I'd like us to add a walking trainer for children to the catalogue: a powered leg exoskeleton, carried by a frame on castors, for kids who can't yet walk alone. Our customers are children's clinics and special schools. One therapist stands behind, steers, and puts several children through it in a day, so everyday fitting has to go by hand, without tools. Think 150 a year. It's a premium product, so spend where the child or the therapist feels it and keep the rest simple.

The heaviest child is 50 kg. Legs run from 300 to 360 mm hip to knee and 280 to 330 mm knee to ankle, and hips from 260 to 300 mm wide. We want slow walking over the floor: steps of at least 250 mm, one every two seconds. The therapist should be able to take up to 20 kg off the child's feet, see how much it is, and trust it to stay within 5 kg through a step. If the power goes, the child must stay held, and we must still be able to let them down. Joint travel needs real mechanical limits that the therapist can set, not just software, and there has to be an emergency stop within reach.

It must roll through a 900 mm doorway, weigh no more than 70 kg, and not tip on a 5 degree ramp with the heaviest child in it. Keep it on 36 V, running 3.5 hours on a charge. It takes our usual 10 inch control panel (VESA 100 holes), facing the therapist. It will be tested to IEC 60601-1, so mind little fingers.

**Design reasoning**

**What a 50 kg child asks of the machine**

1. **Loads.** The child weighs 490 N. The part that rises and falls with the pelvis, legs included, I estimate at 38 kg, or 373 N. The worst joint case is a straight leg held level at the hip: 8 kg of child at 0.35 m, 3.3 kg of thigh and drive at 0.1 m, and 3.5 kg of shank and foot at 0.51 m give (2.8 + 0.33 + 1.79) × 9.81 = 48 N m.

**Carrying the child from behind**

2. **The frame stands behind and is open in front.** A frame all round the child would be stiffer, but the child would have to be lifted over it. Two rails run beside the feet, and two arches behind the legs carry one mast. The rails' inner faces are 596 mm apart. At the widest hip setting the drive covers reach 297 mm from the middle, just inside them. With the castor pedals swung outward the base is 2 × (330 + 68) = 796 mm wide.

3. **The load hangs forward, so the front arch works hardest.** Child and pelvic unit give about 300 N m about the mast. Over arches 208 mm apart, that puts about 2 kN on the front one: 1 kN at each deck edge × 222 mm = 222 N m, or 170 MPa in a 31.75 × 2 tube. S355 leaves a factor of two; S235 would leave 1.4.

4. **A saddle takes the weight, not an overhead harness.** A harness lets the pelvis swing away from the hip axes. The saddle holds it in line. It is narrow between the thighs, 154 mm wide under the seat bones, and adjusts by 30 mm. The hanger's slings only steady the trunk.

**Relief that stays steady through a step**

5. **A soft spring sits between lift and pelvis.** On a rigid lift, a few millimetres of bob would swing the relief from nothing to everything. A counterweight for 38 kg would add 38 kg and break the mass limit. The spring (5 mm wire, 52 mm mean diameter, 11.5 coils) has 81,500 × 5⁴ / (8 × 52³ × 11.5) = 3.9 N/mm. Fitted at 156 mm from 251 free, it balances the pelvic unit. Each further 5 mm takes 2 kg off the feet, read on a scale through a pane in the mast. After 60 mm a buffer takes over and carries the rest of the child.

6. **The lift pushes only, and locks itself.** It needs 490 + 373 = 863 N and is rated at 1,500. A hexagon key through the mast foot lowers it without power. The forward load gives 490 × 0.40 + 373 × 0.25 = 289 N m on guide blocks 110 mm apart, or 1.3 kN a block, which is light work for size 15.

**One flat drive, used four times**

7. **Hips and knees share one module.** A gearmotor in line with the axis, say 140 mm long, would stand out over the rails. A frameless motor on a flat strain wave reducer fits under a cover that ends 94 mm from the joint plate's inboard face.
   - Torque: 28 N m rated and 57 N m peak, against 48 needed. The motor's 0.42 N m × 100 leaves room for gear losses.
   - Speed: 180 deg/s, which is 3,000 rpm at the motor.
   - Bearing: one 60 × 76 × 8 crossed roller ring takes radial, axial and tilting load.
   - Structure: 57 N m bends a 15 × 32 link to 57,000 / 2,560 = 22 MPa. The whole child on one foot, 95 mm inboard, bends the shank bar sideways by some 48 MPa more.
   - No leg has a brake, because saddle and lift hold the child.

8. **Pins set the travel.** An 8 mm pin runs in a covered groove at 46 mm radius and sees 57 / 0.046 = 1.24 kN. Two stop screws cross each groove. They bound the hip between 0–24 and 66–90 deg, and the knee between 12–24 and 36–72 deg, in 12 deg steps, but must leave the hip at least 54 deg of travel and the knee 36.

**Fitting the next child by hand**

9. **Lengths and width.** Thigh (290–370 mm) and shank (270–340 mm) telescope under index plungers in 10 mm steps. A handwheel turns a screw with right- and left-hand threads, so both hips move equally and stay put. The room between the thigh loops' pads goes from 214 to 334 mm. Cuff, chest belt and saddle have thumb screws or a plunger.

10. **The ankle is passive.** A motor there would add mass at the end of the leg. Two preloaded springs hold the toes 11 deg up until 143 N × 30 mm = 4.3 N m turns the foot. A thumb screw can lock it.

**Power and cables**

11. A 36 V, 10 Ah battery, contactor and controller sit in a box under the pelvic unit. The stop button on the mast opens the contactor's coil circuit, so the drives die and the logic stays alive. One cable a side loops from box to hip and another from hip to knee. Three loops at the mast take up 276 mm of travel.

**How it is made at 150 a year**

- Base and hanger: sawn, bent and laser-cut steel, welded and powder coated. The mast is aluminium tube, milled for its rails.
- Links, carriages and channels: milled aluminium, hard anodised where they slide. Drive housings are turned, with mating seats in one chucking.
- Moulds pay only for the large covers (hip, knee, box and pelvic shells) and the saddle's foam pad. Both pelvic shells come from one mould. Inner covers, cuffs and heel cups are sintered nylon.
- Bought: castors, lift, guides, motors, reducers, bearings, width screw, plungers, buckles, and electrics other than the circuit boards.

**Assembly and service**

1. Weld and coat the base, then fit the castors and glue the pad to the front arch.
2. Build the mast with lift, guides and carriage. Set the free spring under the lug on a drift. Bolt the mast on, then add handles and console.
3. Build the pelvic unit round the hanger post and hang the control box below it.
4. Build each drive on the bench, then the legs, and lay in the cables as the covers go on. Hang the legs on dowels and bolt them from outboard.
5. Add grips, spine plate, saddle and belts. The weight has now pressed the spring to length, so the shoulder bolt replaces the drift. Close the mast.
6. For service, with cover and driver board off, four screws free a motor from its gear.

**Check against the brief**

The model that follows doesn't yet have the thumb screws called for below as joint stops, nor movable stops and a finger guard at the ankle. They and the test of the arch pad hold up its release.

- 50 kg child: lift, drives and castors met by calculation; proof load to be tested. Across an uneven 5 deg ramp a front castor can carry 113 × (330 + 22 + 70) / 660 = 72 kg (22 mm is its trail, 70 mm the downhill shift of the centre of mass). That is too much for a 60 kg castor, so they are rated at 80 kg. The door leaves each 450 − 330 = 120 mm to swivel in, and it needs 68. Should each weigh twice the 0.4 kg I estimate, the four add 1.6 kg, and the whole stays under 70.
- Leg lengths and hip width: met, 290–370, 270–340 and 214–334 mm.
- 250 mm steps, one every two seconds: to be tested. In stance with a 350 mm thigh and a 300 mm shank, a 280 mm step takes the hip from 23 to 1 deg, inside its stops.
- 20 kg relief: met, 60 × 3.9 = 234 N or 24 kg. It can be seen, in 2 kg ticks, at the mast's left side. The longest legs in the brief need 105 of the lift's 120 mm.
- Within 5 kg: to be tested. The spring alone varies by 31 N or 3.2 kg over an 8 mm bob; friction in the guides comes on top.
- Held and lowered without power: met. The self-locking lift bears 863 N of its rated 1,500, and a 6 mm key turns its hand drive.
- Limits and emergency stop: missed in two points. The stop button is within reach, about 140 mm from the middle of the right handle. Hips and knees have stops that can be set; the ankle's are fixed. Those pins, now pressed into the fork, must become ones that the therapist can move. And the closest pairs of stops can't be set, because a screw passes the cover only when the joint swings far enough away from it. At the knee, 12 with 36 deg gives 24 + 8 = 32 deg, and the cover reaches 40. So 24 doesn't go with 66 deg at the hip, nor with 48 at the knee, and the knee's 36 deg screw goes in only without an extension screw. The thumb screws called for below must allow these pairs too. In longer grooves, with the stop screws out, a heel could reach the arch, a shank the control box and the shortest thigh's cuff a grip, and only the controller's limits would prevent it. So the hip's groove ends at 0 and 90 deg and the knee's at 72, screws or no screws. The other way the knee's runs on to 0 deg, where the 36 deg stop screw comes clear of the cover; a straighter knee only takes heel and shank away from the frame. A heel can still reach the arch or the deck's front edge with the stops at their widest, if the child is lifted off the floor. A foam pad, 15 mm thick in front of the arch, covers both. It ends level with the arch's underside, so that the heel still passes beneath at walking height. A test with driven legs has to show whether it is thick enough.
- Everyday fitting by hand: missed in one point. Lengths, width, saddle and straps need no tools, but the stop screws need a screwdriver. Larger heads would strike the covers, which pass the links' rims at 6.5 mm at the hip and 2 mm at the knee, so thumb screws must enter the grooves from the links' inboard faces instead. Their hold there, the openings in the hip's inner cover and the room beside the child's leg have to be worked out.
- 900 mm door: met, 796 mm.
- 70 kg: met by estimate. My budget was 55 kg and the pieces add up to about 63, so the first unit must be weighed.
- 5 deg ramp: to be tested. The estimated centre of mass, 220 mm behind the front wheels and 0.8 m up, tips at 15 deg.
- 36 V: met; battery, motors and lift are all made for it. 3.5 hours: to be tested; 360 Wh / 90 W = 4 h leaves little for an ageing battery. Below 3.5 × 90 = 315 Wh it falls short, so either a larger one or a date for its replacement has to be settled.
- Control panel: met. Its plate has holes 100 mm apart each way, and the screen faces the rear.
- IEC 60601-1: missed in one point, the rest to be tested. The hip cover's window leaves more than 25 mm beside the arm for fingers. At the ankle, the shank bar's rocker lifts up to 30 × sin 27° = 14 mm off a spring plunger and closes on it again, so the fork needs a guard there.
- Cost: not costed.

**Trade-offs I accept**

- The hip never passes behind vertical and the knee never quite straightens, which shortens the stride.
- A level straight leg needs peak torque, so it cannot be held for long.
- Relief is read from spring travel, not from a load cell.

design.py (build123d, millimetres) builds the pieces and their assembly, and ends with product, the parts list, where each made piece names the folder of its shop programs. Its other words: bodies: what moves as one, the first standing still; joins: how the copies of a body hold; joints: a tree, each at 0 in the pose drawn; stops: copies that meet at the end of a range; couples: gears, screws, belts and cables; followers: pushed along until they touch; rolls: how it runs on the floor; springs: their two ends; cables: drawn only; order: each copy with the way it comes from, and how far; show: about six seconds of the product at work; along: threaded on before the wire is fixed; carries: the load of its use; yearly: how many are made in a year; spec: the ratings, loads, sizes and flows of such a product; drives: what moves each axis; tools: tool points with their payload. Part 1 of 6:

FILE: design.py
"""Child's gait-training exoskeleton on a castor frame. The wearer faces -y; his left is +x."""

import functools
import math

from build123d import *


RIGHT, LEFT = -1, 1
SIDES = (RIGHT, LEFT)
HAND = {RIGHT: "right", LEFT: "left"}
UP, DOWN, PLUS_X, MINUS_X, PLUS_Y, MINUS_Y = (0, 0, 1), (0, 0, -1), (1, 0, 0), (-1, 0, 0), (0, 1, 0), (0, -1, 0)
ON_BASE = (Align.CENTER, Align.CENTER, Align.MIN)

# Stock plate (11 gauge, 3/16, 1/4, 3/8 and 1/2 inch) and metric threads
SHEET, PLATE_5, PLATE_6, PLATE_10, PLATE_13 = 3.04, 4.76, 6.35, 9.53, 12.7
PITCH = {3: 0.5, 4: 0.7, 5: 0.8, 6: 1.0, 8: 1.25, 10: 1.0, 12: 1.75, 20: 1.5}  # M10 and M20 are the fine threads of the plungers and the glands
CORE = {3: 2.5, 4: 3.3, 5: 4.2, 6: 5.0, 8: 6.8, 10: 9.0, 12: 10.2, 20: 18.5}
CLEARANCE = {3: 3.4, 4: 4.5, 5: 5.5, 6: 6.6, 8: 9.0}
COUNTERBORE = {3: 6.5, 4: 7.8, 5: 9.4, 6: 11.0, 8: 14.5}
INSERT_LENGTH, PRESS, BUSH_OVERSIZE = 6, 0.02, 0.04  # PRESS: how much smaller than its dowel or bearing a seat is; a bush comes oversize for an H7 hole
WALL, SHELL_WALL, DRAFT = 2.5, 3, 2  # covers, the two large mouldings, and their draft
PILLARS = {"Cover pillar": (3, 60), "Box pillar": (4, 40), "Shell pillar": (4, 70)}  # thread and length of the standoffs that carry the mouldings

# Base frame
RAIL_X, RAIL_TOP, RAIL_LENGTH = 330, 150, 780
RAIL_WIDTH, RAIL_HEIGHT, RAIL_WALL, RAIL_CORNER = 63.5, 31.75, 2, 12
CASTOR_PLATE_LENGTH, CASTOR_WHEEL_D, CASTOR_TRAIL, CASTOR_SWEEP = 76, 75, 22, 68  # swivelled inward, the pedal clears an ankle at the widest setting
PEDAL_BAR, PEDAL_Y = (116, 12), 33  # the pedal's tread stands out on both sides of the rail
CASTOR_SPAN = RAIL_LENGTH - CASTOR_PLATE_LENGTH
CASTOR_HEIGHT = RAIL_TOP - RAIL_HEIGHT - PLATE_6
CASTOR_AXLE = (0, CASTOR_TRAIL, CASTOR_WHEEL_D / 2 - CASTOR_HEIGHT)
RAIL_Y = SHEET + RAIL_LENGTH / 2
ARCH_D, ARCH_WALL, ARCH_BEND, ARCH_RISE, ARCH_SPACING = 31.75, 2, 80, 217, 208
ARCH_PATH = [(-RAIL_X, 0, 0), (-RAIL_X, 0, ARCH_RISE), (RAIL_X, 0, ARCH_RISE), (RAIL_X, 0, 0)]
DECK_Z = RAIL_TOP + ARCH_RISE + ARCH_D / 2
ARCH_PAD, ARCH_PAD_LENGTH = 15, 480  # foam in front of the front arch, along its straight run
DECK_WIDTH, FOOT_DEPTH, FOOT_WINDOW, FOOT_WINDOW_X = 216, 172, (28, 130), 51
FOOT_SCREWS = [(x, y) for x in (-93, 93) for y in (-58, 58)]

# Pelvic unit
PELVIS_Y, PELVIS_Z = 369, 828  # front face, and the height of the width screw
PELVIS_WIDTH, PELVIS_HEIGHT, PELVIS_CORNER, SHELL_DEPTH = 540, 182, 50, 93
POST_WIDTH, POST_DEPTH, POST_WALL, POST_CORNER = 50.8, 76.2, 2.5, 6
POST_BELOW, POST_ABOVE = 86, 385
POST_LOOP, POST_LOOP_BAR, POST_LOOP_DROP, POST_LOOP_BACK = (11, 28), 4, 20, 10  # a strap loop on the left side of the post's top
POST_Y = PELVIS_Y + PLATE_6 + POST_DEPTH / 2
POST_BOLTS = [(x, z) for x in (-14, 14) for z in (-66, 66)]
SLEEVE_D, SLEEVE_WALL = 9.525, 1.5
LEG_X = 168  # inboard face of the joint plates
WIDTH_RANGE = (-25, 35)
CARRIAGE_WIDTH, NOSE_HEIGHT, NOSE_Y = 44, 56, 300
ROD_D, ROD_Z, ROD_SEAT = 16, 42, 9
ROD_BUSH_D, ROD_BUSH_LENGTH, SCREW_BUSH_D = 20, 32, 11  # ISO 2795 bushes
SLIDE_PLAY = 0.1
CARRIAGE_X = LEG_X - SLIDE_PLAY
END_BLOCK_X = CARRIAGE_X + CARRIAGE_WIDTH + WIDTH_RANGE[1]
END_BLOCK_HEIGHT, END_SCREW_Z = 112, 46
END_SCREWS = [(s * (END_BLOCK_X + PLATE_13 / 2), z) for s in SIDES for z in (-END_SCREW_Z, END_SCREW_Z)]
LEAD_D, LEAD_PITCH, JOURNAL_D, NUT_D, NUT_SCREW = 12, 3, 8, 22, 15.5  # Tr12x3; the journals pass the nuts' 9 mm cores
HANDWHEEL_D, HANDWHEEL_X = 128, 274
SHELL_SCREWS = [(x, z) for x in (115, 215) for z in (-72, 72)]
ARM_SCREW_Y, ARM_SCREW_SINK, ARM_DOWEL_D, ARM_DOWEL_LENGTH, ARM_DOWEL_SEAT = (327, 354), 8.5, 8, 24, 14
ARM_SCREWS = [(y, z) for y in ARM_SCREW_Y for z in (-18, 18)]  # y, and z from the width screw
GRIP_X, GRIP_TUBE_D, GRIP_WALL, GRIP_BEND, GRIP_FOAM_D = 170, 22.225, 2.5, 45, 33
GRIP_REACH, GRIP_RISE, GRIP_LEAN = 380, 120, 10
GRIP_PATH = [(0, 0, 0), (0, -GRIP_REACH, 0), (0, -GRIP_REACH - GRIP_RISE * math.tan(math.radians(GRIP_LEAN)), GRIP_RISE)]
CLAMP_WIDTH, CLAMP_HEIGHT, CLAMP_DEPTH, CLAMP_SET_SCREW = 42, 48, 34, 7
CLAMP_SCREWS = [(11.5, -16.5), (11.5, 16.5)]
ARM_PAD_D, ARM_PAD_LENGTH, ARM_PAD_Y, ARM_COVER = 54, 150, 210, 1
ARM_COVER_FOLD = ([0.4, (178.5, ARM_PAD_D / 2)],) * 2

# Mast and lift
LIFT_RANGE, LIFT_SPEED, FLOAT, BUFFER_STROKE = (-80, 120), 12, 60, 16  # the pelvis rides on a spring, and sinks by FLOAT under the wearer before it meets a buffer
PELVIS_TRAVEL = LIFT_RANGE[1] - LIFT_RANGE[0] + FLOAT + BUFFER_STROKE
LIFT_PLATE_Y = POST_Y + POST_DEPTH / 2
GUIDE_X, GUIDE_SIZE, GUIDE_LENGTH, GUIDE_PITCH = 60, 15, 460, 60  # profile rail, size 15
GUIDE_Z = PELVIS_Z + LIFT_RANGE[1] - PELVIS_TRAVEL / 2
BLOCK_HEIGHT, BLOCK_Z, BLOCK_HOLES = 28, 55, 26
MAST_SIZE, MAST_WALL, MAST_CORNER, MAST_TOP = 152.4, 4.76, 8, 1114
MAST_FRONT = LIFT_PLATE_Y + PLATE_10 + BLOCK_HEIGHT
MAST_Y = MAST_FRONT + MAST_SIZE / 2
MAST_Z = DECK_Z + PLATE_10 + PLATE_13
GUIDE_HOLES = [(k + 0.5) * GUIDE_PITCH for k in range(-4, 4)]
BLOCKS = [(s * GUIDE_X, z) for s in SIDES for z in (-BLOCK_Z, BLOCK_Z)]
BLOCK_SCREWS = [(x + i * BLOCK_HOLES / 2, z + j * BLOCK_HOLES / 2) for x, z in BLOCKS for i in (-1, 1) for j in (-1, 1)]
LUG_WIDTH, LUG_HEIGHT, LUG_Z, LUG_SCREW, LUG_SHOULDER, LUG_ARM, LUG_TOP = 18, 46, 60, 14, 38, 16, 94
LUG_NECK, LUG_TAIL = (35, 56), (120, 130)  # before and behind the spring, from the lift plate
MAST_SLOT = (LUG_WIDTH + 9, 2 * LUG_SHOULDER + PELVIS_TRAVEL + 4)
SLOT_COVER_WIDTH, SLOT_COVER_LAP, SLOT_COVER_GAP, SLOT_COVER_SCREW = 40, 3, 1.5, 33
# The spring has 3.9 N/mm. Fitted, it bears the pelvis and the legs (375 N). The lift sets the relief: each 5 mm that it rises further takes 2 kg off the wearer's feet, up to 24 kg.
FLOAT_SPRING_D, FLOAT_WIRE, FLOAT_COILS, FLOAT_FREE, FLOAT_FITTED = 57, 5, 11.5, 251, 156
SEAT_D, SEAT_FLANGE, SEAT_PILOT_HEIGHT, FLOAT_BOLT_D, FLOAT_BOLT_THREAD = 58, 4, 8, 12, 16  # ISO 7379 shoulder screw
BUFFER_D, BUFFER_BORE, BUFFER_LENGTH = 32, 13.5, FLOAT_FITTED - FLOAT - 2 * SEAT_PILOT_HEIGHT  # ISO 10069 elastomer spring
FLOAT_BOLT_LENGTH = 2 * SEAT_FLANGE + FLOAT_FITTED + LUG_ARM
ACTUATOR_TOP, ACTUATOR_CASE, ACTUATOR_ROD = PELVIS_Z + LUG_Z + LUG_TOP - FLOAT_BOLT_LENGTH, 305, 250
RELIEF_PITCH, SIGHT_SIZE, SIGHT_Y, PANE, PANE_LAP = 5, (26, 270), 14, 3, 8  # the relief is read through a pane in the mast's left side
SIGHT_Z = ACTUATOR_TOP + (sum(LIFT_RANGE) - FLOAT) / 2
ACTUATOR_Y = MAST_FRONT + 60
ACTUATOR_SCREWS = [(x, y) for x in (-20, 20) for y in (-15, 60)]
CAP_THICKNESS, CAP_SCREW_DROP = 8, 10
GLAND_D = 20  # split glands, whose holes pass the plugs of finished leads
MAST_GLAND_Z, MAST_GLANDS = 640, {"lift": 7, "stop": 45}
STOP_AT, STOP_TILT = (-78, 45, 26), 18  # the stop button's panel, from the middle of the mast cap
POD_SCREWS, POD_LEAD_X = [(-26, 29), (-26, 61)], -38

# Therapist's handles and console
HANDLE_Z, HANDLE_SPAN, HANDLE_X, HANDLE_D, HANDLE_WALL, HANDLE_BEND, HANDLE_SEAT = 1084, 132, 222, 19.05, 1.5, 38, 40  # bends of two diameters
EAR_WIDTH, EAR_HEIGHT = 260, 84
EAR_MAST_SCREWS = [(x, z) for x in (-45, 45) for z in (-32, 5)]
HANDLE_BLOCK_X, HANDLE_BLOCK_WIDTH, HANDLE_BLOCK_DEPTH, HANDLE_BLOCK_HEIGHT = 104, 46, 30, 168
HANDLE_END = HANDLE_BLOCK_X + HANDLE_BLOCK_WIDTH - HANDLE_SEAT
HANDLE_PINS = [(x, way * HANDLE_SPAN / 2) for x in (119, 138) for way in (-1, 1)]
COLLAR_D, COLLAR_LENGTH = 23, 16
HANDLE_PATH = [(HANDLE_END, 0, -HANDLE_SPAN / 2), (HANDLE_X, 0, -HANDLE_SPAN / 2), (HANDLE_X, 0, HANDLE_SPAN / 2), (HANDLE_END, 0, HANDLE_SPAN / 2)]
EAR_SCREWS = [(x, z) for x in (100, 121) for z in (-33, 33)]
PANEL_SCREWS = [(141, -42), (141, 42)]
PANEL_WIDTH, PANEL_HEIGHT, PANEL_DROP = 330, 184, 16
CONSOLE_SIZE, CONSOLE_PLUG_X = (262, 168, 24), -112
CONSOLE_SCREWS = [(x, z - PANEL_DROP) for x in (-50, 50) for z in (-50, 50)]  # VESA 100

# Hanger
HANGER_D, HANGER_WALL, HANGER_BEND, HANGER_SPLAY = 25.4, 2, 55, 18
HANGER_X, HANGER_Y, HANGER_ROOT, HANGER_TOP, HANGER_REACH = 200, 400, 1130, 1393, 222
CROSS_BAR_D, CROSS_BAR_Z, COPE_END, GUSSET_LEG = 22.225, 1305, 4, 100
EYE_BACK, EYE_DROP, EYE_HOLE = 20, 17, 9
SHACKLE_WIRE, SHACKLE_INSIDE, SHACKLE_DROP = 6, 28, 48
SLING_NECK, SLING_WIDTH, SLING_R, SLING_LEAN, WEBBING = 25, 62, 16, 3.3, 2
SLING_ADJUSTER, SLING_LAP, SLING_TAIL = 226, 38, 110  # the ladder lock's height on the rear side
SLING_PAD, SLING_PAD_WIDTH, SLING_PAD_RISE = 4, 54, 110

# Buckles and ladder locks: a strap goes round the bar at each end, and comes back as a free tail
BUCKLE_LENGTH, ADJUSTER_LENGTH, BUCKLE_BAR = {25: 37, 38: 56, 50: 74}, 30, 4
ROUND_BAR, ADJUSTER_BAR = (-180, BUCKLE_BAR / 2), (ADJUSTER_LENGTH - BUCKLE_BAR) / 2
STRAP_TAILS = (25, 50)  # how many degrees of a loop's corners its two tails follow

# Control box
BOX_Y, BOX_Z, BOX_WIDTH, BOX_HEIGHT, BOX_CORNER, BOX_DEPTH = 312, 590, 370, 270, 45, 61
BOX_TONGUE, BOX_BEND = 180, 8
BOX_FOLD = ([BOX_HEIGHT / 2 + 4, (90, BOX_BEND), PELVIS_Y - BOX_Y - 2 * BOX_BEND - 2 * PLATE_5, (-90, BOX_BEND), 34], [BOX_HEIGHT / 2])
BOX_HANG_SCREWS = [(x, 176) for x in (-75, -42, 42, 75)]  # x, and z from the middle of the box
BOX_SCREWS = [(x, z) for x in (-152, 152) for z in (-108, 108)] + [(-165, 0), (165, 0)]
BATTERY_SIZE, BATTERY_AT = (200, 130, 46), (0, -52)
BATTERY_SCREWS = [(x, z) for x in (-85, 85) for z in (-50, 50)]
CONTROLLER_SIZE, CONTROLLER_AT, CONTROLLER_LIFT = (150, 76), (-45, 74), 12
CONTROLLER_HOLES = [(x, y) for x in (-70, 70) for y in (-33, 33)]
CONTACTOR_AT, CONTACTOR_SCREW, FUSE_AT, FUSE_SCREW, FUSE_PITCH = (95, 70), 27, (132, -20), 22, 10
CONTROLLER_PLUGS = {"right leg": (-48, 28), "left leg": (22, 28), "drives": (60, 14), "logic": (56, -28), "coil": (38, -28), "console": (-62, 14), "lift": (-62, -2), "stop": (-62, -18)}
LEG_GLAND_X, BOX_WALL_DEPTH, SWITCH_Z, CHARGE_Z = 122, 30, 50, -75
BOX_GLANDS = {"console": (-125, 34), "lift": (-125, 68), "stop": (-125, 102)}

# Trunk support
SPINE_Y, SPINE_WIDTH, SPINE_LEAN, SPINE_BEND, SPINE_LOWER, SPINE_UPPER, SPINE_CORNER = 284, 110, 12, 8, 52, 240, 10
SPINE_FOLD = ([SPINE_LOWER, (SPINE_LEAN, SPINE_BEND), SPINE_UPPER], [70])
SPINE_SCREWS = [(x, z) for x in (-40, 40) for z in (-22, 28)]
SPACER_D, SPACER_LENGTH, SPACER_THREAD = 15.875, PELVIS_Y - SPINE_Y, 14
BELT, BELT_THICKNESS, BELT_WEBBING, BELT_DROP = (228, 180, 82, 66), 5, 50, 20  # width, depth, corner radius, height; webbing runs round a padded band
CHEST, CHEST_UP, CHEST_RANGE = (294, 204, 54, 66), 188, (-120, 0)
VEST_PANEL = [(25, CHEST[3] / 2), (55, 90, 12), (90, 90, 12), (90, CHEST[3] / 2)]  # across from the buckle, and down from the middle of the chest belt
BELT_CLAMP, BELT_SQUEEZE, BELT_SCREW_UP, BELT_SCREW_X = (94, 50), 1, 40, 16
BELT_SCREWS = [(way * BELT_SCREW_UP, s * BELT_SCREW_X) for way in (-1, 1) for s in SIDES]
SHOULDER_X, SHOULDER_RISE, SHOULDER_BEND, SHOULDER_FRONT_BEND, SHOULDER_SLOPE = 70, 92, 62, 30, 46
BACK_PAD = (76, 108, 10)
SADDLE_DROP, SADDLE_KINK, SADDLE_RANGE = 214, 92, (0, 30)  # its plate lies so far below the width screw, and turns up so far ahead of the spine plate's back
SADDLE_NOSE, SADDLE_BACK, SADDLE_RISE, SADDLE_BEND, SADDLE_PAD, SADDLE_EDGE = 88, 64, 30, 10, 20, 8
SADDLE_FOLD = ([SADDLE_NOSE], [2, (SADDLE_RISE, SADDLE_BEND), SADDLE_BACK])
SADDLE_WAIST, SADDLE_WIDTH = 98, 154  # at the kink, and under the seat bones
SADDLE_FRONT = [(SADDLE_NOSE, 19, 18), (36, 26, 40), (6, SADDLE_WAIST / 2, 12)]
SADDLE_REAR = [(-5, SADDLE_WAIST / 2, 8), (-32, SADDLE_WIDTH / 2, 16), (-SADDLE_BACK, SADDLE_WIDTH / 2, 18)]
SADDLE_ARM_DEPTH, SADDLE_ARM_PLAY, SADDLE_ARM_LUG, SADDLE_SCREWS, SADDLE_SCREW_SEAT = 22, 0.3, (9, 4), (108, 140), 14
SADDLE_GUIDE, SADDLE_GUIDE_WIDTH, SADDLE_GUIDE_DEPTH, SADDLE_PIN_X = (-56, 16), 35, 35, 4
SADDLE_GUIDE_SCREWS = [(x, s * 12) for x in (-48, 8) for s in SIDES]

# Legs. Each piece of a leg has X down the limb, Y forward (on the right leg) and Z outboard.
HIP_Y, THIGH, SHANK, KNEE_SETBACK, ANKLE_HEIGHT = 150, 350, 300, 45, 68
THIGH_RANGE, SHANK_RANGE, INDEX_PITCH = (290, 370), (270, 340), 10
STRAIGHT = 7  # with a straight leg the thigh bar leans this far ahead of the line from hip to knee
HIP_RANGE, KNEE_RANGE, ANKLE_RANGE, TOE_LIFT = (0, 90), (0, 72), (-16, 26), 11  # hip and knee: where their stop grooves end; the ankle's angles count from square, toes up
ANKLE_MIDDLE, ANKLE_SWING = sum(ANKLE_RANGE) / 2, (ANKLE_RANGE[1] - ANKLE_RANGE[0]) / 2
HIP_POSE, KNEE_POSE = {RIGHT: 16, LEFT: 50}, {RIGHT: 27, LEFT: 71}
PLATE_THICKNESS, PLATE_RELIEF, PLATE_END, RELIEF_END = 13, 1, 200, 55
BAR_WIDTH, BAR_THICKNESS, THIGH_BAR, SHANK_BAR = 32, 15, 230, 215
BAR_BACK = -SLIDE_PLAY - BAR_THICKNESS
CHANNEL_START, CHANNEL_WIDTH, CHANNEL_WEB = 128, 56, 8
CHANNEL_HEIGHT = BAR_THICKNESS + 2 * SLIDE_PLAY + CHANNEL_WEB
CHANNEL_SCREWS = [(x, y) for x in (137, 191) for y in (-22, 22)]
PLUNGER_X, PLUNGER_PIN, PLUNGER_THREAD, PLUNGER_PULL, LIMIT_X, LIMIT_SLOT, LIMIT_DEPTH = 182, 5, 12.5, 7, 167, 7, 4
PLUNGER_RING = PLATE_THICKNESS - CHANNEL_WEB  # at the knee, a ring makes the channel's web up to the plate's thickness
HEAD_R, STOP_PIN_D, STOP_PIN_R, STOP_GROOVE, STOP_GROOVE_DEPTH = 53, 8, 46, 9, 10
# Two stop screws cross each groove, and the therapist moves them from hole to hole to bound a joint to the wearer's range. In order: the angles that the holes give
# toward extension, those toward flexion, and the two that are set. At walking height none of them lets a leg of any length reach the frame or a grip. Past the covers, two screws go in only if they leave the hip 54 deg of travel, or the knee 36
STOP_HOLES = {"hip": ((0, 12, 24), (66, 78, 90), (0, 90)), "knee": ((12, 24), (36, 48, 60, 72), (12, 72))}
STOP_SCREW_D, STOP_SCREW_LENGTH, STOP_SCREW_THREAD, STOP_SCREW_Z = 5, 16, 5, -5  # ISO 2342
HIP_ARM_WIDTH, HIP_ARM_SLOPE, FINGER_ROOM = 48, 25, (70, -80)  # the cover's window ends so many degrees past the arm's sweep, which lets every stop screw out and leaves more than 25 mm beside the arm
TICK_WIDTH, TICK_DEPTH = 1.2, 0.3

# Joint drive, the same at hips and knees
RATIO, RATED_TORQUE, PEAK_TORQUE, JOINT_SPEED = 100, 28, 57, 180  # strain wave set, size 20
RING_BORE, RING_D, RING_WIDTH, RING_Z = 60, 76, 8, 3  # crossed roller ring 60 x 76 x 8
PINCH = 0.15  # the hub stands so far off its link, and the housing's flange off the plate, so that their screws clamp the two rings
HUB_Z, HUB_FLANGE_D, HUB_SPIGOT_D, HUB_PCD, HUB_SCREW_SEAT = RING_Z + PINCH, 65, 32, 44, -5
CUP_D, CUP_BORE, CUP_BOSS, CUP_PCD, GEAR_LENGTH = 51, 16, 2.4, 24, 14
SPLINE_D, SPLINE_WIDTH, SPLINE_PCD, WAVE_BORE, WAVE_WIDTH, WAVE_PCD = 70, 6, 62, 20, 5.2, 26
GEAR_TOP = PLATE_THICKNESS + GEAR_LENGTH
HOUSING_FLANGE_D, HOUSING_FLANGE_TOP, HOUSING_PCD, HOUSING_TOP = 94, 18, 86, 37
MOTOR_SPIGOT_D, MOTOR_SPIGOT_Z, MOTOR_TOP, MOTOR_PCD, CAP_PCD = 56, 33.5, 62.5, 66, 68
FRONT_BEARING, FRONT_BEARING_Z, REAR_BEARING, REAR_BEARING_Z, RACE_DEPTH = (15, 24, 5), 34.5, (12, 21, 5), 57.5, 0.6  # 6802 and 6801
# A wave washer behind the rear bearing holds the rotor against the front one, whichever way the wave generator thrusts
PRELOAD_WASHER, PRELOAD_WAVES, PRELOAD_ROOM, PRELOAD_BITE = (15.8, 20.7, 0.3), 3, 0.7, 0.2  # bore, outside, thickness; it is 1.8 high when free, and its crests are drawn BITE into the cap
STATOR_D, STATOR_BORE, STATOR_Z, STACK, WINDING, WINDING_GAP = 60, 36.6, 45, 10, 4, 1.5  # WINDING_GAP: from the end turns to any metal
WAVE_HUB_D, WAVE_HUB_BORE, WAVE_HUB_Z, WAVE_HUB_TOP, SHAFT_FLAT, SHAFT_FLAT_LENGTH = 37, 14, 23, 33, 6.4, 9  # SHAFT_FLAT: from the axis
SHAFT_BORE, MAGNET_TOP, ENCODER_ROD_D, ENCODER_BAR_D = 7, 71, 5, 6.35
POLE_RING, POLE_RING_Z, ROTOR_SENSOR_R = (10, 24, 4), 68.4, 14  # the rotor's sensor lies beside the ring's rim, where the field turns in the plane of the board
POLE_HUB_D, POLE_HUB_Z, POLE_SCREW_Z = 16, 64, 66.5
CAP_TOP, STANDOFF, PCB = 65, 8, 1.6
BOARD_Z, BOARD_R, BOARD_TAIL, BOARD_TAIL_WIDTH, LAMP_R, MOTOR_LEAD_Z = CAP_TOP + STANDOFF, 48, 56, 56, 45, 56.5
DRIVER_PLUGS = {"in": -19, "motor": 0, "out": 19}  # the two leg sockets are alike; a cable comes in at the rear one
PLUG_LENGTH, SOCKET_HEIGHT, SUPPLY_SOCKET_HEIGHT, LEAD_BUSH_D = 8, 10, 16.5, 5

# Drive covers: rows of z, the head's radius, the tail's centre and the tail's radius
COVER_R, TAIL_X, TAIL_R, COVER_TOP = 62, 124, 36, 94
COVER_ROWS = [(0, 63, TAIL_X, 37), (10, 62.75, TAIL_X, 36.75), (20, 62.5, TAIL_X, 36.5), (38, COVER_R, TAIL_X, TAIL_R), (56, 61.4, 123, 35),
              (71, 60.4, 120, 33), (82, 59, 112, 31), (90, 57, 93, 29), (COVER_TOP, 54, 64, 26)]
PARTING = {"hip": [(25, 2), (70, 28)], "knee": [(70, 2), (108, 37)]}  # x and z where the seam starts and ends its step
SEAM, HIP_COVER_BACK, KNEE_COVER_BACK, COVER_SCREW_SEAT = 0.4, -28, -6.5, -6.5
KNEE_GAP, KNEE_GUARD = 2, 40  # the knee's inner cover follows the thigh bar's head at this gap, for so many degrees each way; it lets every stop screw out, and ends more than 25 mm short of the cuff's lug
COVER_SCREWS = [(63, -37), (63, 37), (116, -23), (116, 23)]
LIGHT_RING_D, LIGHT_RING_BORE, LIGHT_RING = 105, 85, 1
GROMMET_X, GROMMET_Z, GROMMET_HOLE, GROMMET_SLEEVE, LEG_CABLE_D = {"hip": (90, 108), "knee": (101,)}, 20.5, 9, 8.5, 6

# Cuffs: width, depth, corner radius, height. Straps and linings keep this size at every hip width, though a smaller wearer has them drawn tighter
CUFF_RAIL_Y, CUFF_RAIL_WIDTH, CUFF_RAIL_DEPTH, CUFF_RAIL_ENDS, CUFF_RAIL_SCREWS = 82, 15, 16, (-115, 54), (16, 45)
CUFF_RAIL_SEAT, CUFF_LUG_WALL, CUFF_LUG_ROOT = 3, 4, 63  # the rail lies in a groove of the thigh bar's lug, which leaves the bar's head at this angle
SLIDER_X, SLIDER_LENGTH, SLIDER_WIDTH, SLIDER_WEB, CUFF_RANGE = -12, 34, 37, 10, (-60, 2)
SLIDER_SCREWS = [(x, y) for x in (-10, 10) for y in (-13.5, 13.5)]
CUFF_RAIL_TOP = BAR_BACK + CUFF_RAIL_SEAT
CUFF_ARM_Z = CUFF_RAIL_TOP - CUFF_RAIL_WIDTH - PLATE_5
THIGH_CUFF, THIGH_CUFF_AT, THIGH_CUFF_BOSS, THIGH_CUFF_ROWS = (110, 124, 45, 80), (-98, 13), 7, (-46, 0)  # ROWS: of screws, ahead of the limb's axis
SHANK_CUFF, SHANK_CUFF_X, SHANK_CUFF_FOOT, SHANK_CUFF_ROWS = (100, 112, 40, 76), 128, 32, (-18, 18)
CUFF_SCREW_X, CUFF_SCREW_EDGE, CUFF_NECK = 28, 7, 8
LIMITER_D, LIMITER_LENGTH, LIMITER_FLANGE = 6, 6, (9, 1)  # a flanged sleeve keeps each screw's clamping force off the nylon
STRAP_WIDTH, CUFF_PAD, CUFF_SHELL, CUFF_SHELL_HEIGHT, STRAP_GAP, STRAP_BED = 38, 6, 5, 72, 4, 3  # STRAP_BED: the shell's wall between strap and lining
THIGH_LOOP, THIGH_LOOP_X, THIGH_LOOP_SCREW = (104, 132, 42, 38), 120, 12

# Ankle and foot
SOLE, ANKLE_PIN_D, ANKLE_BUSH_D, ANKLE_BUSH_LENGTH, FORK_PLAY, INNER_CHEEK, OUTER_CHEEK = 3, 12, 16, 10, 0.6, 10, 12
ANKLE_PIN_SEAT = ANKLE_PIN_D - 0.03  # a press fit in the shank bar; head and clip keep the pin from walking out
SHANK_BAR_Z = PLATE_THICKNESS + SLIDE_PLAY
FORK_Z = SHANK_BAR_Z - FORK_PLAY - INNER_CHEEK
FORK_WIDTH = INNER_CHEEK + BAR_THICKNESS + 2 * FORK_PLAY + OUTER_CHEEK
FORK_BASE, FORK_FLOOR, FORK_LENGTH = ANKLE_HEIGHT - SOLE - PLATE_6, 42, 86
FORK_SCREWS = [(y, FORK_Z + z) for y in (-16, 16) for z in (8, FORK_WIDTH - 8)]
ROCKER_FACE, ROCKER_DEPTH, ROCKER_NOSE, ROCKER_HUB, ROCKER_TAIL, ROCKER_TAIL_WIDTH, ANKLE_STOP_R, ANKLE_STOP_D = -8, 13, 6, 14, 35, 16, 27, 5
LOCK_D, LOCK_LENGTH, LOCK_DOG_D, LOCK_DOG, LOCK_TURNS = 8, 18, 5.5, 6, 5  # the lock screw's dog point enters a hole in the rocker's tail
# Each spring is caught under its plunger at 145 N and bears on the rocker only when that turns toward it, so the foot stays at TOE_LIFT up to 4.3 N m either way.
SPRING_Y, SPRING_D, SPRING_WIRE, SPRING_COILS, SPRING_FREE, SPRING_BORE = 30, 16, 2.5, 14.5, 77.5, 17  # it stands on the foot plate, in a bore through the fork
SPRING_CAP, SPRING_CAP_D, SPRING_STEM, SPRING_STEM_BORE, SPRING_PLUNGER_HOLE = 2, 15, (10.6, 25), (7.8, 22.5), 4.2  # the plunger's flange; its stem and the room for its screw's head, across and long
SPRING_FITTED = FORK_BASE - ROCKER_FACE - SPRING_CAP
FOOT_Z, HEEL, TOE, HEEL_R, TOE_R = -74, 62, 168, 46, 50  # the foot's centre line, and its ends from the ankle axis
HEEL_CUP_HEIGHT, HEEL_WALL, HEEL_BOSS_R, HEEL_BOSS_HEIGHT, HEEL_BOSSES = 42, 3.5, 5, 14, (90, 145, 215, 270)  # the bosses stand outside the wall, at these angles
FOOT_STRAPS = {"Instep": (52, 88), "Toe": (118, 56)}  # ahead of the ankle axis, and height
FOOT_STRAP_WIDTH, FOOT_STRAP_SIDE, FOOT_STRAP_CORNER, FOOT_STRAP_ROOT, FOOT_STRAP_LAP = 25, 48, 34, 10, 40
FOOTMAN_HOLES, FOOTMAN_FOOT, FOOTMAN_Y, FOOTMAN_Z = 38, (10, 2), FOOT_STRAP_SIDE + BUCKLE_BAR / 2, 4.2  # a strap goes round the bar of a footman loop, and is stitched to itself


def sin(angle):
    return math.sin(math.radians(angle))


def cos(angle):
    return math.cos(math.radians(angle))


def tan(angle):
    return math.tan(math.radians(angle))


def polar(r, angle):
    return (r * cos(angle), r * sin(angle))


def bolt_circle(d, count, start=0.0):
    return [polar(d / 2, start + 360 * k / count) for k in range(count)]


def at_z(points, z):
    return [(x, y, z) for x, y in points]


HIP_Z = (ANKLE_HEIGHT + SHANK * cos(KNEE_POSE[RIGHT] - HIP_POSE[RIGHT])
         + THIGH * cos(HIP_POSE[RIGHT] + STRAIGHT) + KNEE_SETBACK * sin(HIP_POSE[RIGHT] + STRAIGHT))
HUB_SCREWS, CUP_SCREWS, SPLINE_SCREWS, WAVE_SCREWS = bolt_circle(HUB_PCD, 6), bolt_circle(CUP_PCD, 9), bolt_circle(SPLINE_PCD, 12, 15), bolt_circle(WAVE_PCD, 4, 45)
HOUSING_SCREWS, CAP_SCREWS, LAMPS = bolt_circle(HOUSING_PCD, 6, 30), bolt_circle(CAP_PCD, 4, 45), bolt_circle(2 * LAMP_R, 6, 60)[:5]
MOTOR_SCREWS = bolt_circle(MOTOR_PCD, 4, 30)
ANKLE_STOPS = [polar(ANKLE_STOP_R, way * (ANKLE_SWING + math.degrees(math.asin((ROCKER_TAIL_WIDTH + ANKLE_STOP_D) / 2 / ANKLE_STOP_R)))) for way in (-1, 1)]
HEEL_SCREWS = [(x + HEEL_R - HEEL, y) for x, y in (polar(HEEL_R + 2, angle) for angle in HEEL_BOSSES)]
THIGH_CUFF_SCREWS = [(THIGH_CUFF_AT[0] + way * CUFF_SCREW_X, THIGH_CUFF_AT[1] + y) for way in (-1, 1) for y in THIGH_CUFF_ROWS]
SHANK_CUFF_SCREWS = [(SHANK_CUFF_X + way * CUFF_SCREW_X, y) for way in (-1, 1) for y in SHANK_CUFF_ROWS]
FLANK = math.degrees(math.asin((COVER_R - TAIL_R) / TAIL_X))  # how a cover's flanks close toward its tail


# ---------------------------------------------------------------- features


def holes(points, d, depth, way=DOWN):
    """Round holes that start at the points and run along way."""
    with Locations(*[Plane(p, z_dir=way) for p in points]):
        Cylinder(d / 2, depth, align=ON_BASE, mode=Mode.SUBTRACT)


def blind_threads(points, d, depth, way=DOWN):
    holes(points, d, depth, way)
    holes(points, CORE[d], depth + 3 * PITCH[d], way)


def counterbored(points, d, depth, sink, way=DOWN):
    holes(points, CLEARANCE[d], depth, way)
    holes(points, COUNTERBORE[d], sink, way)


def countersinks(points, d, way=DOWN, depth=1.0):
    """A lead-in of 45 degrees, d across at the face."""
    with Locations(*[Plane(p, z_dir=way) for p in points]):
        Cone(d / 2, d / 2 - depth, depth, align=ON_BASE, mode=Mode.SUBTRACT)


def countersunk(points, d, depth, way=DOWN):
    """For ISO 10642 heads."""
    holes(points, CLEARANCE[d], depth, way)
    with Locations(*[Plane(p, z_dir=way) for p in points]):
        Cone(1.12 * d, d / 2, 0.62 * d, align=ON_BASE, mode=Mode.SUBTRACT)


def insert_holes(points, d, way=DOWN):
    holes(points, d + 1, INSERT_LENGTH + 2, way)


def bosses(points, d, z0, z1):
    """Moulded bosses for inserts, which hang from a roof down to z0 and are cored all the way."""
    cored = z1 - z0 - INSERT_LENGTH - 2
    with BuildPart(mode=Mode.PRIVATE) as posts:
        with Locations(*at_z(points, z0)):
            Cone(d / 2 + 2, d / 2 + 2 + (z1 - z0) * tan(1), z1 - z0, align=ON_BASE)
        insert_holes(at_z(points, z0), d, UP)
        with Locations(*at_z(points, z0 + INSERT_LENGTH + 2)):
            Cone(d / 2 + 0.5, d / 2 + 0.5 - cored * tan(1), cored, align=ON_BASE, mode=Mode.SUBTRACT)
    return posts.part


@functools.cache
def tub(width, height, corner, depth, edge, inset):
    """The outside of a drafted shell that opens toward -Z or, with an inset, its room."""
    with BuildPart(mode=Mode.PRIVATE) as solid:
        with BuildSketch():
            RectangleRounded(width - 2 * inset, height - 2 * inset, corner - inset)
        extrude(amount=depth - inset, taper=DRAFT)
        fillet(solid.edges().group_by(Axis.Z)[-1], edge - inset)
    return solid.part


def disc(d, z0, z1, mode=Mode.ADD):
    with Locations((0, 0, z0)):
        Cylinder(d / 2, z1 - z0, align=ON_BASE, mode=mode)


def block(x, y, z, mode=Mode.ADD):
    """A box between two x, two y and two z."""
    with Locations((sum(x) / 2, sum(y) / 2, sum(z) / 2)):
        Box(abs(x[1] - x[0]), abs(y[1] - y[0]), abs(z[1] - z[0]), mode=mode)


def outline(corners):
    """A face through corners (x, y) or, rounded, (x, y, radius)."""
    turn = sum(a[0] * b[1] - a[1] * b[0] for a, b in zip(corners, corners[1:] + corners[:1]))
    face = Face(Wire.make_polygon([c[:2] for c in (corners if turn > 0 else corners[::-1])]))
    for x, y, r in (c for c in corners if len(c) == 3):
        face = face.fillet_2d(r, [face.vertices().sort_by_distance((x, y, 0))[0]])
    return face


def both_sides(half):
    """The corners of an outline that is symmetric about X."""
    return half + [(c[0], -c[1], *c[2:]) for c in half[::-1]]


def tangent(point, r, way):
    """Where a line from the point touches the circle r about the origin, anticlockwise (1) or clockwise (-1) of it."""
    return polar(r, math.degrees(math.atan2(point[1], point[0]) + way * math.acos(r / math.hypot(*point[:2]))))


def teardrop(head, tail_x, tail):
    """A circle at the origin and a smaller one at tail_x, joined by their tangents."""
    angle = 90 - math.degrees(math.asin((head - tail) / tail_x))
    (a, b), (c, d) = polar(head, angle), polar(tail, angle)
    return Face(Wire([Edge.make_three_point_arc((a, b), (-head, 0), (a, -b)), Edge.make_line((a, -b), (tail_x + c, -d)),
                      Edge.make_three_point_arc((tail_x + c, -d), (tail_x + tail, 0), (tail_x + c, d)), Edge.make_line((tail_x + c, d), (a, b))]))


def chamfered(corners):
    """A turned profile (r, z); a third number breaks that corner."""
    points = []
    for before, corner, after in zip(corners[-1:] + corners[:-1], corners, corners[1:] + corners[:1]):
        here = Vector(*corner[:2])
        points += [tuple(here + (Vector(*p[:2]) - here).normalized() * corner[2])[:2] for p in (before, after)] if len(corner) == 3 else [corner]
    return points


def half_section(corners):
    return Plane.XZ * outline(chamfered(corners))


def bent_tube(corners, d, wall, radius):
    """The section and the centre line of a tube that is bent at each corner."""
    with BuildLine(mode=Mode.PRIVATE) as path:
        FilletPolyline(*corners, radius=radius)
    start = Plane(corners[0], z_dir=Vector(corners[1]) - Vector(corners[0]))
    return Face(Wire.make_circle(d / 2, start), [Wire.make_circle(d / 2 - wall, start)]), path.wire()


def fold_stations(thickness, steps):
    """A strip leaves the origin along x, its underside on z = 0. Steps are lengths, or bends (angle, inner radius), positive upward.
    Gives x, z and heading of the underside at the start and after each step."""
    stations = [(0.0, 0.0, 0.0)]
    for step in steps:
        x, z, heading = stations[-1]
        if isinstance(step, tuple):
            angle, r = step[0], step[1] + thickness if step[0] > 0 else -step[1]
            stations.append((x + r * (sin(heading + angle) - sin(heading)), z - r * (cos(heading + angle) - cos(heading)), heading + angle))
        else:
            stations.append((x + step * cos(heading), z + step * sin(heading), heading))
    return stations


def folded(thickness, fold):
    """The side view, in XZ, of a strip with its steps toward +x and its steps toward -x."""
    edges = []
    for way, steps in zip((1, -1), fold):
        def point(station, lift):
            return (way * (station[0] - lift * sin(station[2])), 0, station[1] + lift * cos(station[2]))

        stations = fold_stations(thickness, steps)
        for k, step in enumerate(steps):
            for lift in (0, thickness):
                ends = point(stations[k], lift), point(stations[k + 1], lift)
                if isinstance(step, tuple):
                    middle = fold_stations(thickness, [*steps[:k], (step[0] / 2, step[1])])[-1]
                    edges.append(Edge.make_three_point_arc(ends[0], point(middle, lift), ends[1]))
                else:
                    edges.append(Edge.make_line(*ends))
        edges.append(Edge.make_line(point(stations[-1], 0), point(stations[-1], thickness)))
    return Face(Wire.combine(edges)[0])


def loop_fold(size, thickness, inset=0):
    """A band that closes round a limb or the trunk; its ends meet at the front."""
    width, depth, corner = size[0] - 2 * inset, size[1] - 2 * inset, size[2] - inset
    steps = [width / 2 - corner, (90, corner - thickness), depth - 2 * corner, (90, corner - thickness), width / 2 - corner - STRAP_GAP / 2]
    return steps, steps


def to_buckle(half, corner, webbing, tail):
    """From the side of a loop round its corner to the buckle's bar, round the bar, and back as a free tail."""
    past = (BUCKLE_LENGTH[webbing] - BUCKLE_BAR) / 2 - (half - corner)
    short = 2 * math.degrees(math.atan2(max(past, 0), corner + BUCKLE_BAR / 2))
    return [(90 - short, corner - WEBBING), abs(past), ROUND_BAR, abs(past), (-tail, corner - 3)]


def strap_fold(size, webbing):
    """Webbing that closes round a limb or the trunk, with both ends threaded through a buckle at the front."""
    width, depth, corner = size[:3]
    return [[width / 2 - corner, (90, corner - WEBBING), depth - 2 * corner, *to_buckle(width / 2, corner, webbing, tail)] for tail in STRAP_TAILS]


def make_strap(fold, width):
    with BuildPart() as strap:
        extrude(folded(WEBBING, fold), width / 2, both=True)
    return strap.part


def handed(side):
    """Leg pieces are drawn for the right leg, and mirrored for the left."""
    if side == LEFT:
        mirror(about=Plane.XZ, mode=Mode.REPLACE)


# ---------------------------------------------------------------- base frame


def make_rail():
    with BuildPart() as rail:
        with BuildSketch(Plane.XZ):
            RectangleRounded(RAIL_WIDTH, RAIL_HEIGHT, RAIL_CORNER)
            offset(amount=-RAIL_WALL, mode=Mode.SUBTRACT)
        extrude(amount=RAIL_LENGTH / 2, both=True)
        holes([(0, way * CASTOR_SPAN / 2, -RAIL_HEIGHT / 2) for way in (-1, 1)], 23, RAIL_WALL, UP)  # room for the castor nuts
        holes([(0, MAST_Y - RAIL_Y + way * ARCH_SPACING / 2, RAIL_HEIGHT / 2) for way in (-1, 1)], 6.5, RAIL_WALL)  # vents of the arches
    return rail.part


def make_rail_cap():
    with BuildPart() as cap:
        with BuildSketch():
            RectangleRounded(RAIL_WIDTH, RAIL_HEIGHT, RAIL_CORNER)
        extrude(amount=SHEET)
    return cap.part


def make_castor_plate():
    with BuildPart() as plate:
        with BuildSketch():
            RectangleRounded(RAIL_WIDTH, CASTOR_PLATE_LENGTH, 4)
        extrude(amount=PLATE_6)
        holes([(0, 0, 0)], 15, PLATE_6, UP)  # pilot of a DIN 929 M12 weld nut
    return plate.part


def make_arch():
    with BuildPart() as arch:
        sweep(*bent_tube(ARCH_PATH, ARCH_D, ARCH_WALL, ARCH_BEND))
    return arch.part


def make_arch_pad():
    """Closed-cell foam in front of the front arch and the deck's edge, for a heel that swings back. It ends level with the arch's underside."""
    r, back, top = ARCH_D / 2, -8, ARCH_D / 2 + PLATE_10 + 6  # back: the deck's front edge
    with BuildPart() as pad:
        extrude(Plane.YZ * outline([(-r - ARCH_PAD, -r, 8), (back, -r), (back, top, 4), (-r - ARCH_PAD, top, 10)]), ARCH_PAD_LENGTH / 2, both=True)
        Cylinder(r, ARCH_PAD_LENGTH + 2, rotation=(0, 90, 0), mode=Mode.SUBTRACT)
    return pad.part


def make_deck():
    with BuildPart() as deck:
        with BuildSketch():
            RectangleRounded(DECK_WIDTH, ARCH_SPACING + 16, 12)
            RectangleRounded(130, FOOT_DEPTH - 4, 15, mode=Mode.SUBTRACT)
        extrude(amount=PLATE_10)
        holes(at_z(FOOT_SCREWS, 0), 8, PLATE_10, UP)
    return deck.part


# ---------------------------------------------------------------- mast, lift and handles


def make_mast_foot():
    with BuildPart() as foot:
        with BuildSketch():
            RectangleRounded(DECK_WIDTH, FOOT_DEPTH, 12)
            with Locations(*[(s * FOOT_WINDOW_X, 0) for s in SIDES]):
                RectangleRounded(*FOOT_WINDOW, 10, mode=Mode.SUBTRACT)
        extrude(amount=PLATE_13)
        holes(at_z(FOOT_SCREWS, 0), CLEARANCE[8], PLATE_13, UP)
        holes([(x, ACTUATOR_Y - MAST_Y + y, 0) for x, y in ACTUATOR_SCREWS], CLEARANCE[6], PLATE_13, UP)
        holes([(0, ACTUATOR_Y - MAST_Y, 0)], 16, PLATE_13, UP)  # a hexagon key reaches the actuator's hand drive here, and lowers the lift without power
    return foot.part


def make_mast():
    height, front, middle = MAST_TOP - MAST_Z, -MAST_SIZE / 2, GUIDE_Z - MAST_Z
    with BuildPart() as mast:
        with BuildSketch():
            RectangleRounded(MAST_SIZE, MAST_SIZE, MAST_CORNER)
            offset(amount=-MAST_WALL, mode=Mode.SUBTRACT)
        extrude(amount=height)
        with BuildSketch(Plane.XZ.offset(-front)):  # the lift lug runs in this slot
            with Locations((0, middle + LUG_Z)):
                RectangleRounded(*MAST_SLOT, 4)
        extrude(amount=-MAST_WALL, mode=Mode.SUBTRACT)
        with BuildSketch(Plane.YZ.offset(-front)):
            with Locations((SIGHT_Y, SIGHT_Z - MAST_Z)):
                RectangleRounded(*SIGHT_SIZE, 8)
        extrude(amount=-MAST_WALL, mode=Mode.SUBTRACT)
        holes([(s * GUIDE_X, front, middle + z) for s in SIDES for z in GUIDE_HOLES], 4, MAST_WALL, PLUS_Y)
        holes([(x, -front, HANDLE_Z - MAST_Z + z) for x, z in EAR_MAST_SCREWS], CLEARANCE[6], MAST_WALL, MINUS_Y)
        holes([(front, y, MAST_GLAND_Z - MAST_Z) for y in MAST_GLANDS.values()], GLAND_D, MAST_WALL, PLUS_X)
        for s in SIDES:
            holes([(s * front, 0, height - CAP_SCREW_DROP)], CLEARANCE[4], MAST_WALL, (s, 0, 0))
    return mast.part


def make_sight_pane():
    with BuildPart() as pane:
        with BuildSketch():
            RectangleRounded(*[size + 2 * PANE_LAP for size in SIGHT_SIZE], 8 + PANE_LAP)
        extrude(amount=PANE)
    return pane.part


def make_mast_cap():
    skirt = MAST_SIZE - 2 * MAST_WALL - 0.6
    with BuildPart() as cap:
        with BuildSketch():
            RectangleRounded(MAST_SIZE, MAST_SIZE, MAST_CORNER)
        extrude(amount=CAP_THICKNESS)
        fillet(cap.edges().group_by(Axis.Z)[-1], 2)
        with BuildSketch():
            RectangleRounded(skirt, skirt, MAST_CORNER - MAST_WALL)
        extrude(amount=-2 * CAP_SCREW_DROP + 3)
        with BuildSketch(Plane.XY.offset(CAP_THICKNESS - 4)):
            RectangleRounded(skirt - 2 * WALL, skirt - 2 * WALL, 3)
            with Locations((-skirt / 2, 0), (skirt / 2, 0)):
                RectangleRounded(22, 14, 3, mode=Mode.SUBTRACT)
        extrude(amount=-3 * CAP_SCREW_DROP, mode=Mode.SUBTRACT)
        for s in SIDES:
            insert_holes([(s * skirt / 2, 0, -CAP_SCREW_DROP)], 4, (-s, 0, 0))
        holes(at_z(POD_SCREWS, CAP_THICKNESS), CLEARANCE[4], CAP_THICKNESS)
        holes([(POD_LEAD_X, STOP_AT[1], CAP_THICKNESS)], 16, CAP_THICKNESS)  # the stop button's lead
    return cap.part


def stop_panel():
    """The face that carries the stop button, from the middle of the mast cap's top."""
    return Plane(STOP_AT, x_dir=PLUS_Y, z_dir=(-cos(STOP_TILT), 0, sin(STOP_TILT)))


def make_stop_pod():
    x, y, z = STOP_AT
    height, back, width = 2 * z, -12, 50

    def side_view(inset):
        return outline([(x - (z + inset) * tan(STOP_TILT) + inset / cos(STOP_TILT), -inset), (x + (z - inset) * tan(STOP_TILT) + inset / cos(STOP_TILT), height - inset, 6 - inset),
                        (back - inset, height - inset, 16 - inset), (back - inset, -inset)])

    with BuildPart() as pod:
        extrude(Plane.XZ.offset(-y) * side_view(0), width / 2, both=True)
        extrude(Plane.XZ.offset(-y) * side_view(WALL), width / 2 - WALL, both=True, mode=Mode.SUBTRACT)
        for screw_x, screw_y in POD_SCREWS:
            block((screw_x - 5, screw_x + 5), (screw_y - math.copysign(4.5, screw_y - y), y + math.copysign(width / 2 - 1, screw_y - y)), (0, 10))
        insert_holes(at_z(POD_SCREWS, 0), 4, UP)
        holes([STOP_AT], 22.3, 2 * WALL, -stop_panel().z_dir)  # 22 mm panel hole
    return pod.part


RELIEF_TICKS = [[(x, LUG_TOP - FLOAT_BOLT_LENGTH + sunk) for x in (LUG_TAIL[0] + 1.5, LUG_TAIL[1] - (2 if sunk % (5 * RELIEF_PITCH) == 0 else 5))] for sunk in range(0, FLOAT + 1, RELIEF_PITCH)]


def make_lift_lug():
    """X runs back from the lift plate, Y up. Inside the mast its arm lies on the float spring; on its tail, the underside of the lower seat shows the relief."""
    reach, shoulder, half = ACTUATOR_Y - LIFT_PLATE_Y - PLATE_10, BLOCK_HEIGHT - SLOT_COVER_GAP, LUG_HEIGHT / 2
    (front, back), (near, far), under, tip = LUG_NECK, LUG_TAIL, LUG_TOP - LUG_ARM, LUG_TOP - FLOAT_BOLT_LENGTH - 5
    with BuildPart() as lug:
        extrude(outline([(0, -half), (shoulder, -half, 3), (shoulder, -LUG_SHOULDER), (back, -LUG_SHOULDER, 12), (back, under, 2.5), (near, under, 2.5), (near, tip, 2), (far, tip, 2),
                         (far, LUG_TOP, 8), (front, LUG_TOP, 14), (front, LUG_SHOULDER, 6), (shoulder, LUG_SHOULDER), (shoulder, half, 3), (0, half)]), LUG_WIDTH / 2, both=True)
        blind_threads([(0, way * LUG_SCREW, 0) for way in (-1, 1)], 8, 18, PLUS_X)
        blind_threads([(shoulder, way * SLOT_COVER_SCREW, 0) for way in (-1, 1)], 4, 9, PLUS_X)
        holes([(reach, LUG_TOP, 0)], FLOAT_BOLT_D + 0.5, LUG_ARM, MINUS_Y)
        engrave(RELIEF_TICKS, Plane.XY.offset(LUG_WIDTH / 2))
    return lug.part

def make_slot_cover():
    """Rides on the lug, and keeps the mast's slot shut over the whole travel."""
    with BuildPart() as cover:
        with BuildSketch():
            RectangleRounded(SLOT_COVER_WIDTH, MAST_SLOT[1] + PELVIS_TRAVEL + 2 * SLOT_COVER_LAP, 8)
            RectangleRounded(LUG_WIDTH + 2, LUG_HEIGHT + 7, 1, mode=Mode.SUBTRACT)
        extrude(amount=PLATE_5)
        holes([(0, way * SLOT_COVER_SCREW, 0) for way in (-1, 1)], CLEARANCE[4], PLATE_5, UP)
    return cover.part


SEAT_PILOT, SEAT_TOP = FLOAT_SPRING_D / 2 - FLOAT_WIRE - 0.5, SEAT_FLANGE + SEAT_PILOT_HEIGHT
SEAT_PROFILE = [(FLOAT_BOLT_D / 2 + 0.1, 0), (SEAT_D / 2, 0, 0.5), (SEAT_D / 2, SEAT_FLANGE, 0.3), (SEAT_PILOT, SEAT_FLANGE), (SEAT_PILOT, SEAT_TOP, 1), (FLOAT_BOLT_D / 2 + 0.1, SEAT_TOP)]


def make_spring_seat():
    """The buffer stands between the two seats, and ends the float before the spring is solid."""
    with BuildPart() as seat:
        revolve(half_section(SEAT_PROFILE), Axis.Z)
    return seat.part


def make_spring(d, wire, length):
    with BuildPart() as spring:
        disc(d, 0, length)
        disc(d - 2 * wire, 0, length, Mode.SUBTRACT)
    return spring.part


def make_lift_plate():
    wing, half = END_BLOCK_X + PLATE_13, END_BLOCK_HEIGHT / 2
    quarter = [(wing, half, 5), (96, half, 12), (80, POST_BELOW, 10)]
    corners = quarter + [(-x, z, r) for x, z, r in quarter[::-1]]
    with BuildPart() as plate:
        with BuildSketch():
            add(outline(corners + [(-x, -z, r) for x, z, r in corners]))
            with Locations((0, -14), *[(s * x, 0) for s in SIDES for x in (128, 203)]):
                RectangleRounded(60, 72, 15, mode=Mode.SUBTRACT)
        extrude(amount=PLATE_10)
        holes(at_z(BLOCK_SCREWS, 0), CLEARANCE[4], PLATE_10, UP)
        holes(at_z(POST_BOLTS, 0), 6, PLATE_10, UP)
        countersunk(at_z(END_SCREWS, 0), 5, PLATE_10, UP)
        countersunk([(0, LUG_Z + way * LUG_SCREW, PLATE_10) for way in (-1, 1)], 8, PLATE_10)
    return plate.part


def make_ear_plate():
    with BuildPart() as plate:
        with BuildSketch():
            RectangleRounded(EAR_WIDTH, EAR_HEIGHT, 4)
        extrude(amount=PLATE_5)
        holes(at_z(EAR_MAST_SCREWS, 0), CLEARANCE[6], PLATE_5, UP)
        holes([(s * x, z, 0) for s in SIDES for x, z in EAR_SCREWS], CLEARANCE[5], PLATE_5, UP)
    return plate.part


def make_handle_block():
    """X runs outboard from the mast's middle, Z back from the ear plate."""
    inner, outer, half, tongue = HANDLE_BLOCK_X, HANDLE_BLOCK_X + HANDLE_BLOCK_WIDTH, HANDLE_BLOCK_HEIGHT / 2, EAR_SCREWS[0][0] - 7
    with BuildPart() as bracket:
        extrude(outline(both_sides([(tongue, EAR_HEIGHT / 2 - 1, 4), (inner, EAR_HEIGHT / 2 - 1, 6.5), (inner, half, 6), (outer, half, 6)])), HANDLE_BLOCK_DEPTH, dir=UP)
        with BuildSketch(Plane.XY.offset(HANDLE_BLOCK_DEPTH)):  # lightening
            with Locations(((tongue + outer) / 2, 0)):
                RectangleRounded(outer - tongue - 8, 54, 8)
        extrude(amount=4 - HANDLE_BLOCK_DEPTH, mode=Mode.SUBTRACT)
        holes([(outer, way * HANDLE_SPAN / 2, HANDLE_BLOCK_DEPTH / 2) for way in (-1, 1)], HANDLE_D + 0.45, HANDLE_BLOCK_WIDTH, MINUS_X)
        holes(at_z(HANDLE_PINS, 0), CLEARANCE[5], HANDLE_BLOCK_DEPTH / 2, UP)
        holes(at_z(HANDLE_PINS, 0), 5, HANDLE_BLOCK_DEPTH, UP)
        blind_threads(at_z(EAR_SCREWS, 0), 5, 13, UP)
        holes(at_z(PANEL_SCREWS, 0), CLEARANCE[5], HANDLE_BLOCK_DEPTH, UP)
    return bracket.part


def make_handle():
    with BuildPart() as handle:
        sweep(*bent_tube(HANDLE_PATH, HANDLE_D, HANDLE_WALL, HANDLE_BEND))
        holes([(x, -HANDLE_D, z) for x, z in HANDLE_PINS], CLEARANCE[5], 2 * HANDLE_D, PLUS_Y)
    return handle.part


def make_console_plate():
    with BuildPart() as plate:
        with BuildSketch():
            with Locations((0, -PANEL_DROP)):
                RectangleRounded(PANEL_WIDTH, PANEL_HEIGHT, 8)
                RectangleRounded(76, 130, 12, mode=Mode.SUBTRACT)
        extrude(amount=PLATE_5)
        holes(at_z(CONSOLE_SCREWS, 0), CLEARANCE[4], PLATE_5, UP)
        holes([(s * x, z, 0) for s in SIDES for x, z in PANEL_SCREWS], CLEARANCE[5], PLATE_5, UP)
        holes([(s * x, z, 0) for s in SIDES for x, z in HANDLE_PINS], 7, PLATE_5, UP)  # room for the tips of the handle screws
    return plate.part


# ---------------------------------------------------------------- hanger


def make_post():
    with BuildPart() as post:
        with BuildSketch(Plane.XY.offset(-POST_BELOW)):
            RectangleRounded(POST_WIDTH, POST_DEPTH, POST_CORNER)
            offset(amount=-POST_WALL, mode=Mode.SUBTRACT)
        extrude(amount=POST_BELOW + POST_ABOVE)
        holes([(-POST_WIDTH / 2, 0, z) for z in (-ROD_Z, 0, ROD_Z)], ROD_D + 0.5, POST_WIDTH, PLUS_X)
        holes([(-POST_WIDTH / 2, HANGER_Y - POST_Y, HANGER_ROOT - PELVIS_Z)], 6.5, POST_WIDTH, PLUS_X)  # vents of the arms
        holes([(x, -POST_DEPTH / 2, z) for x, z in POST_BOLTS], 9.8, POST_DEPTH, PLUS_Y)
    return post.part


def make_post_sleeve():
    """Keeps a bolt from crushing the post."""
    with BuildPart() as sleeve:
        with BuildSketch():
            Circle(SLEEVE_D / 2)
            Circle(SLEEVE_D / 2 - SLEEVE_WALL, mode=Mode.SUBTRACT)
        extrude(amount=POST_DEPTH)
    return sleeve.part


def make_post_cap():
    with BuildPart() as cap:
        with BuildSketch():
            RectangleRounded(POST_WIDTH, POST_DEPTH, POST_CORNER)
        with BuildSketch(Plane.XY.offset(12)):
            RectangleRounded(POST_WIDTH - 3, POST_DEPTH - 3, POST_CORNER + 2)
        with BuildSketch(Plane.XY.offset(20)):
            RectangleRounded(POST_WIDTH - 16, POST_DEPTH - 16, POST_CORNER + 4)
        loft()
        with BuildSketch():
            RectangleRounded(POST_WIDTH - 2 * POST_WALL - 0.8, POST_DEPTH - 2 * POST_WALL - 0.8, POST_CORNER - POST_WALL)
        extrude(amount=-14)
        with BuildSketch(Plane.XY.offset(12)):
            RectangleRounded(POST_WIDTH - 12, POST_DEPTH - 12, 4)
        extrude(amount=-30, mode=Mode.SUBTRACT)
    return cap.part


def make_post_loop():
    with BuildPart() as loop:
        with BuildSketch():
            reach, half = POST_LOOP[0], POST_LOOP[1] / 2
            add(outline([(0, -half), (reach, -half, 3), (reach, half, 3), (0, half)]))
            RectangleRounded(2 * (reach - POST_LOOP_BAR), 2 * (half - POST_LOOP_BAR), 1, mode=Mode.SUBTRACT)
        extrude(amount=SHEET)
    return loop.part


def hanger_x(z):
    """How far from the middle an arm of the hanger is at that height."""
    return HANGER_X - (HANGER_TOP - z) * tan(HANGER_SPLAY)


def hanger_path(side):
    rise = HANGER_TOP - HANGER_ROOT
    return [(side * POST_WIDTH / 2, 0, 0), (side * hanger_x(HANGER_ROOT), 0, 0), (side * HANGER_X, 0, rise), (side * HANGER_X, -HANGER_REACH, rise)]


def make_hanger_arm(side):
    with BuildPart() as arm:
        sweep(*bent_tube(hanger_path(side), HANGER_D, HANGER_WALL, HANGER_BEND))
    return arm.part
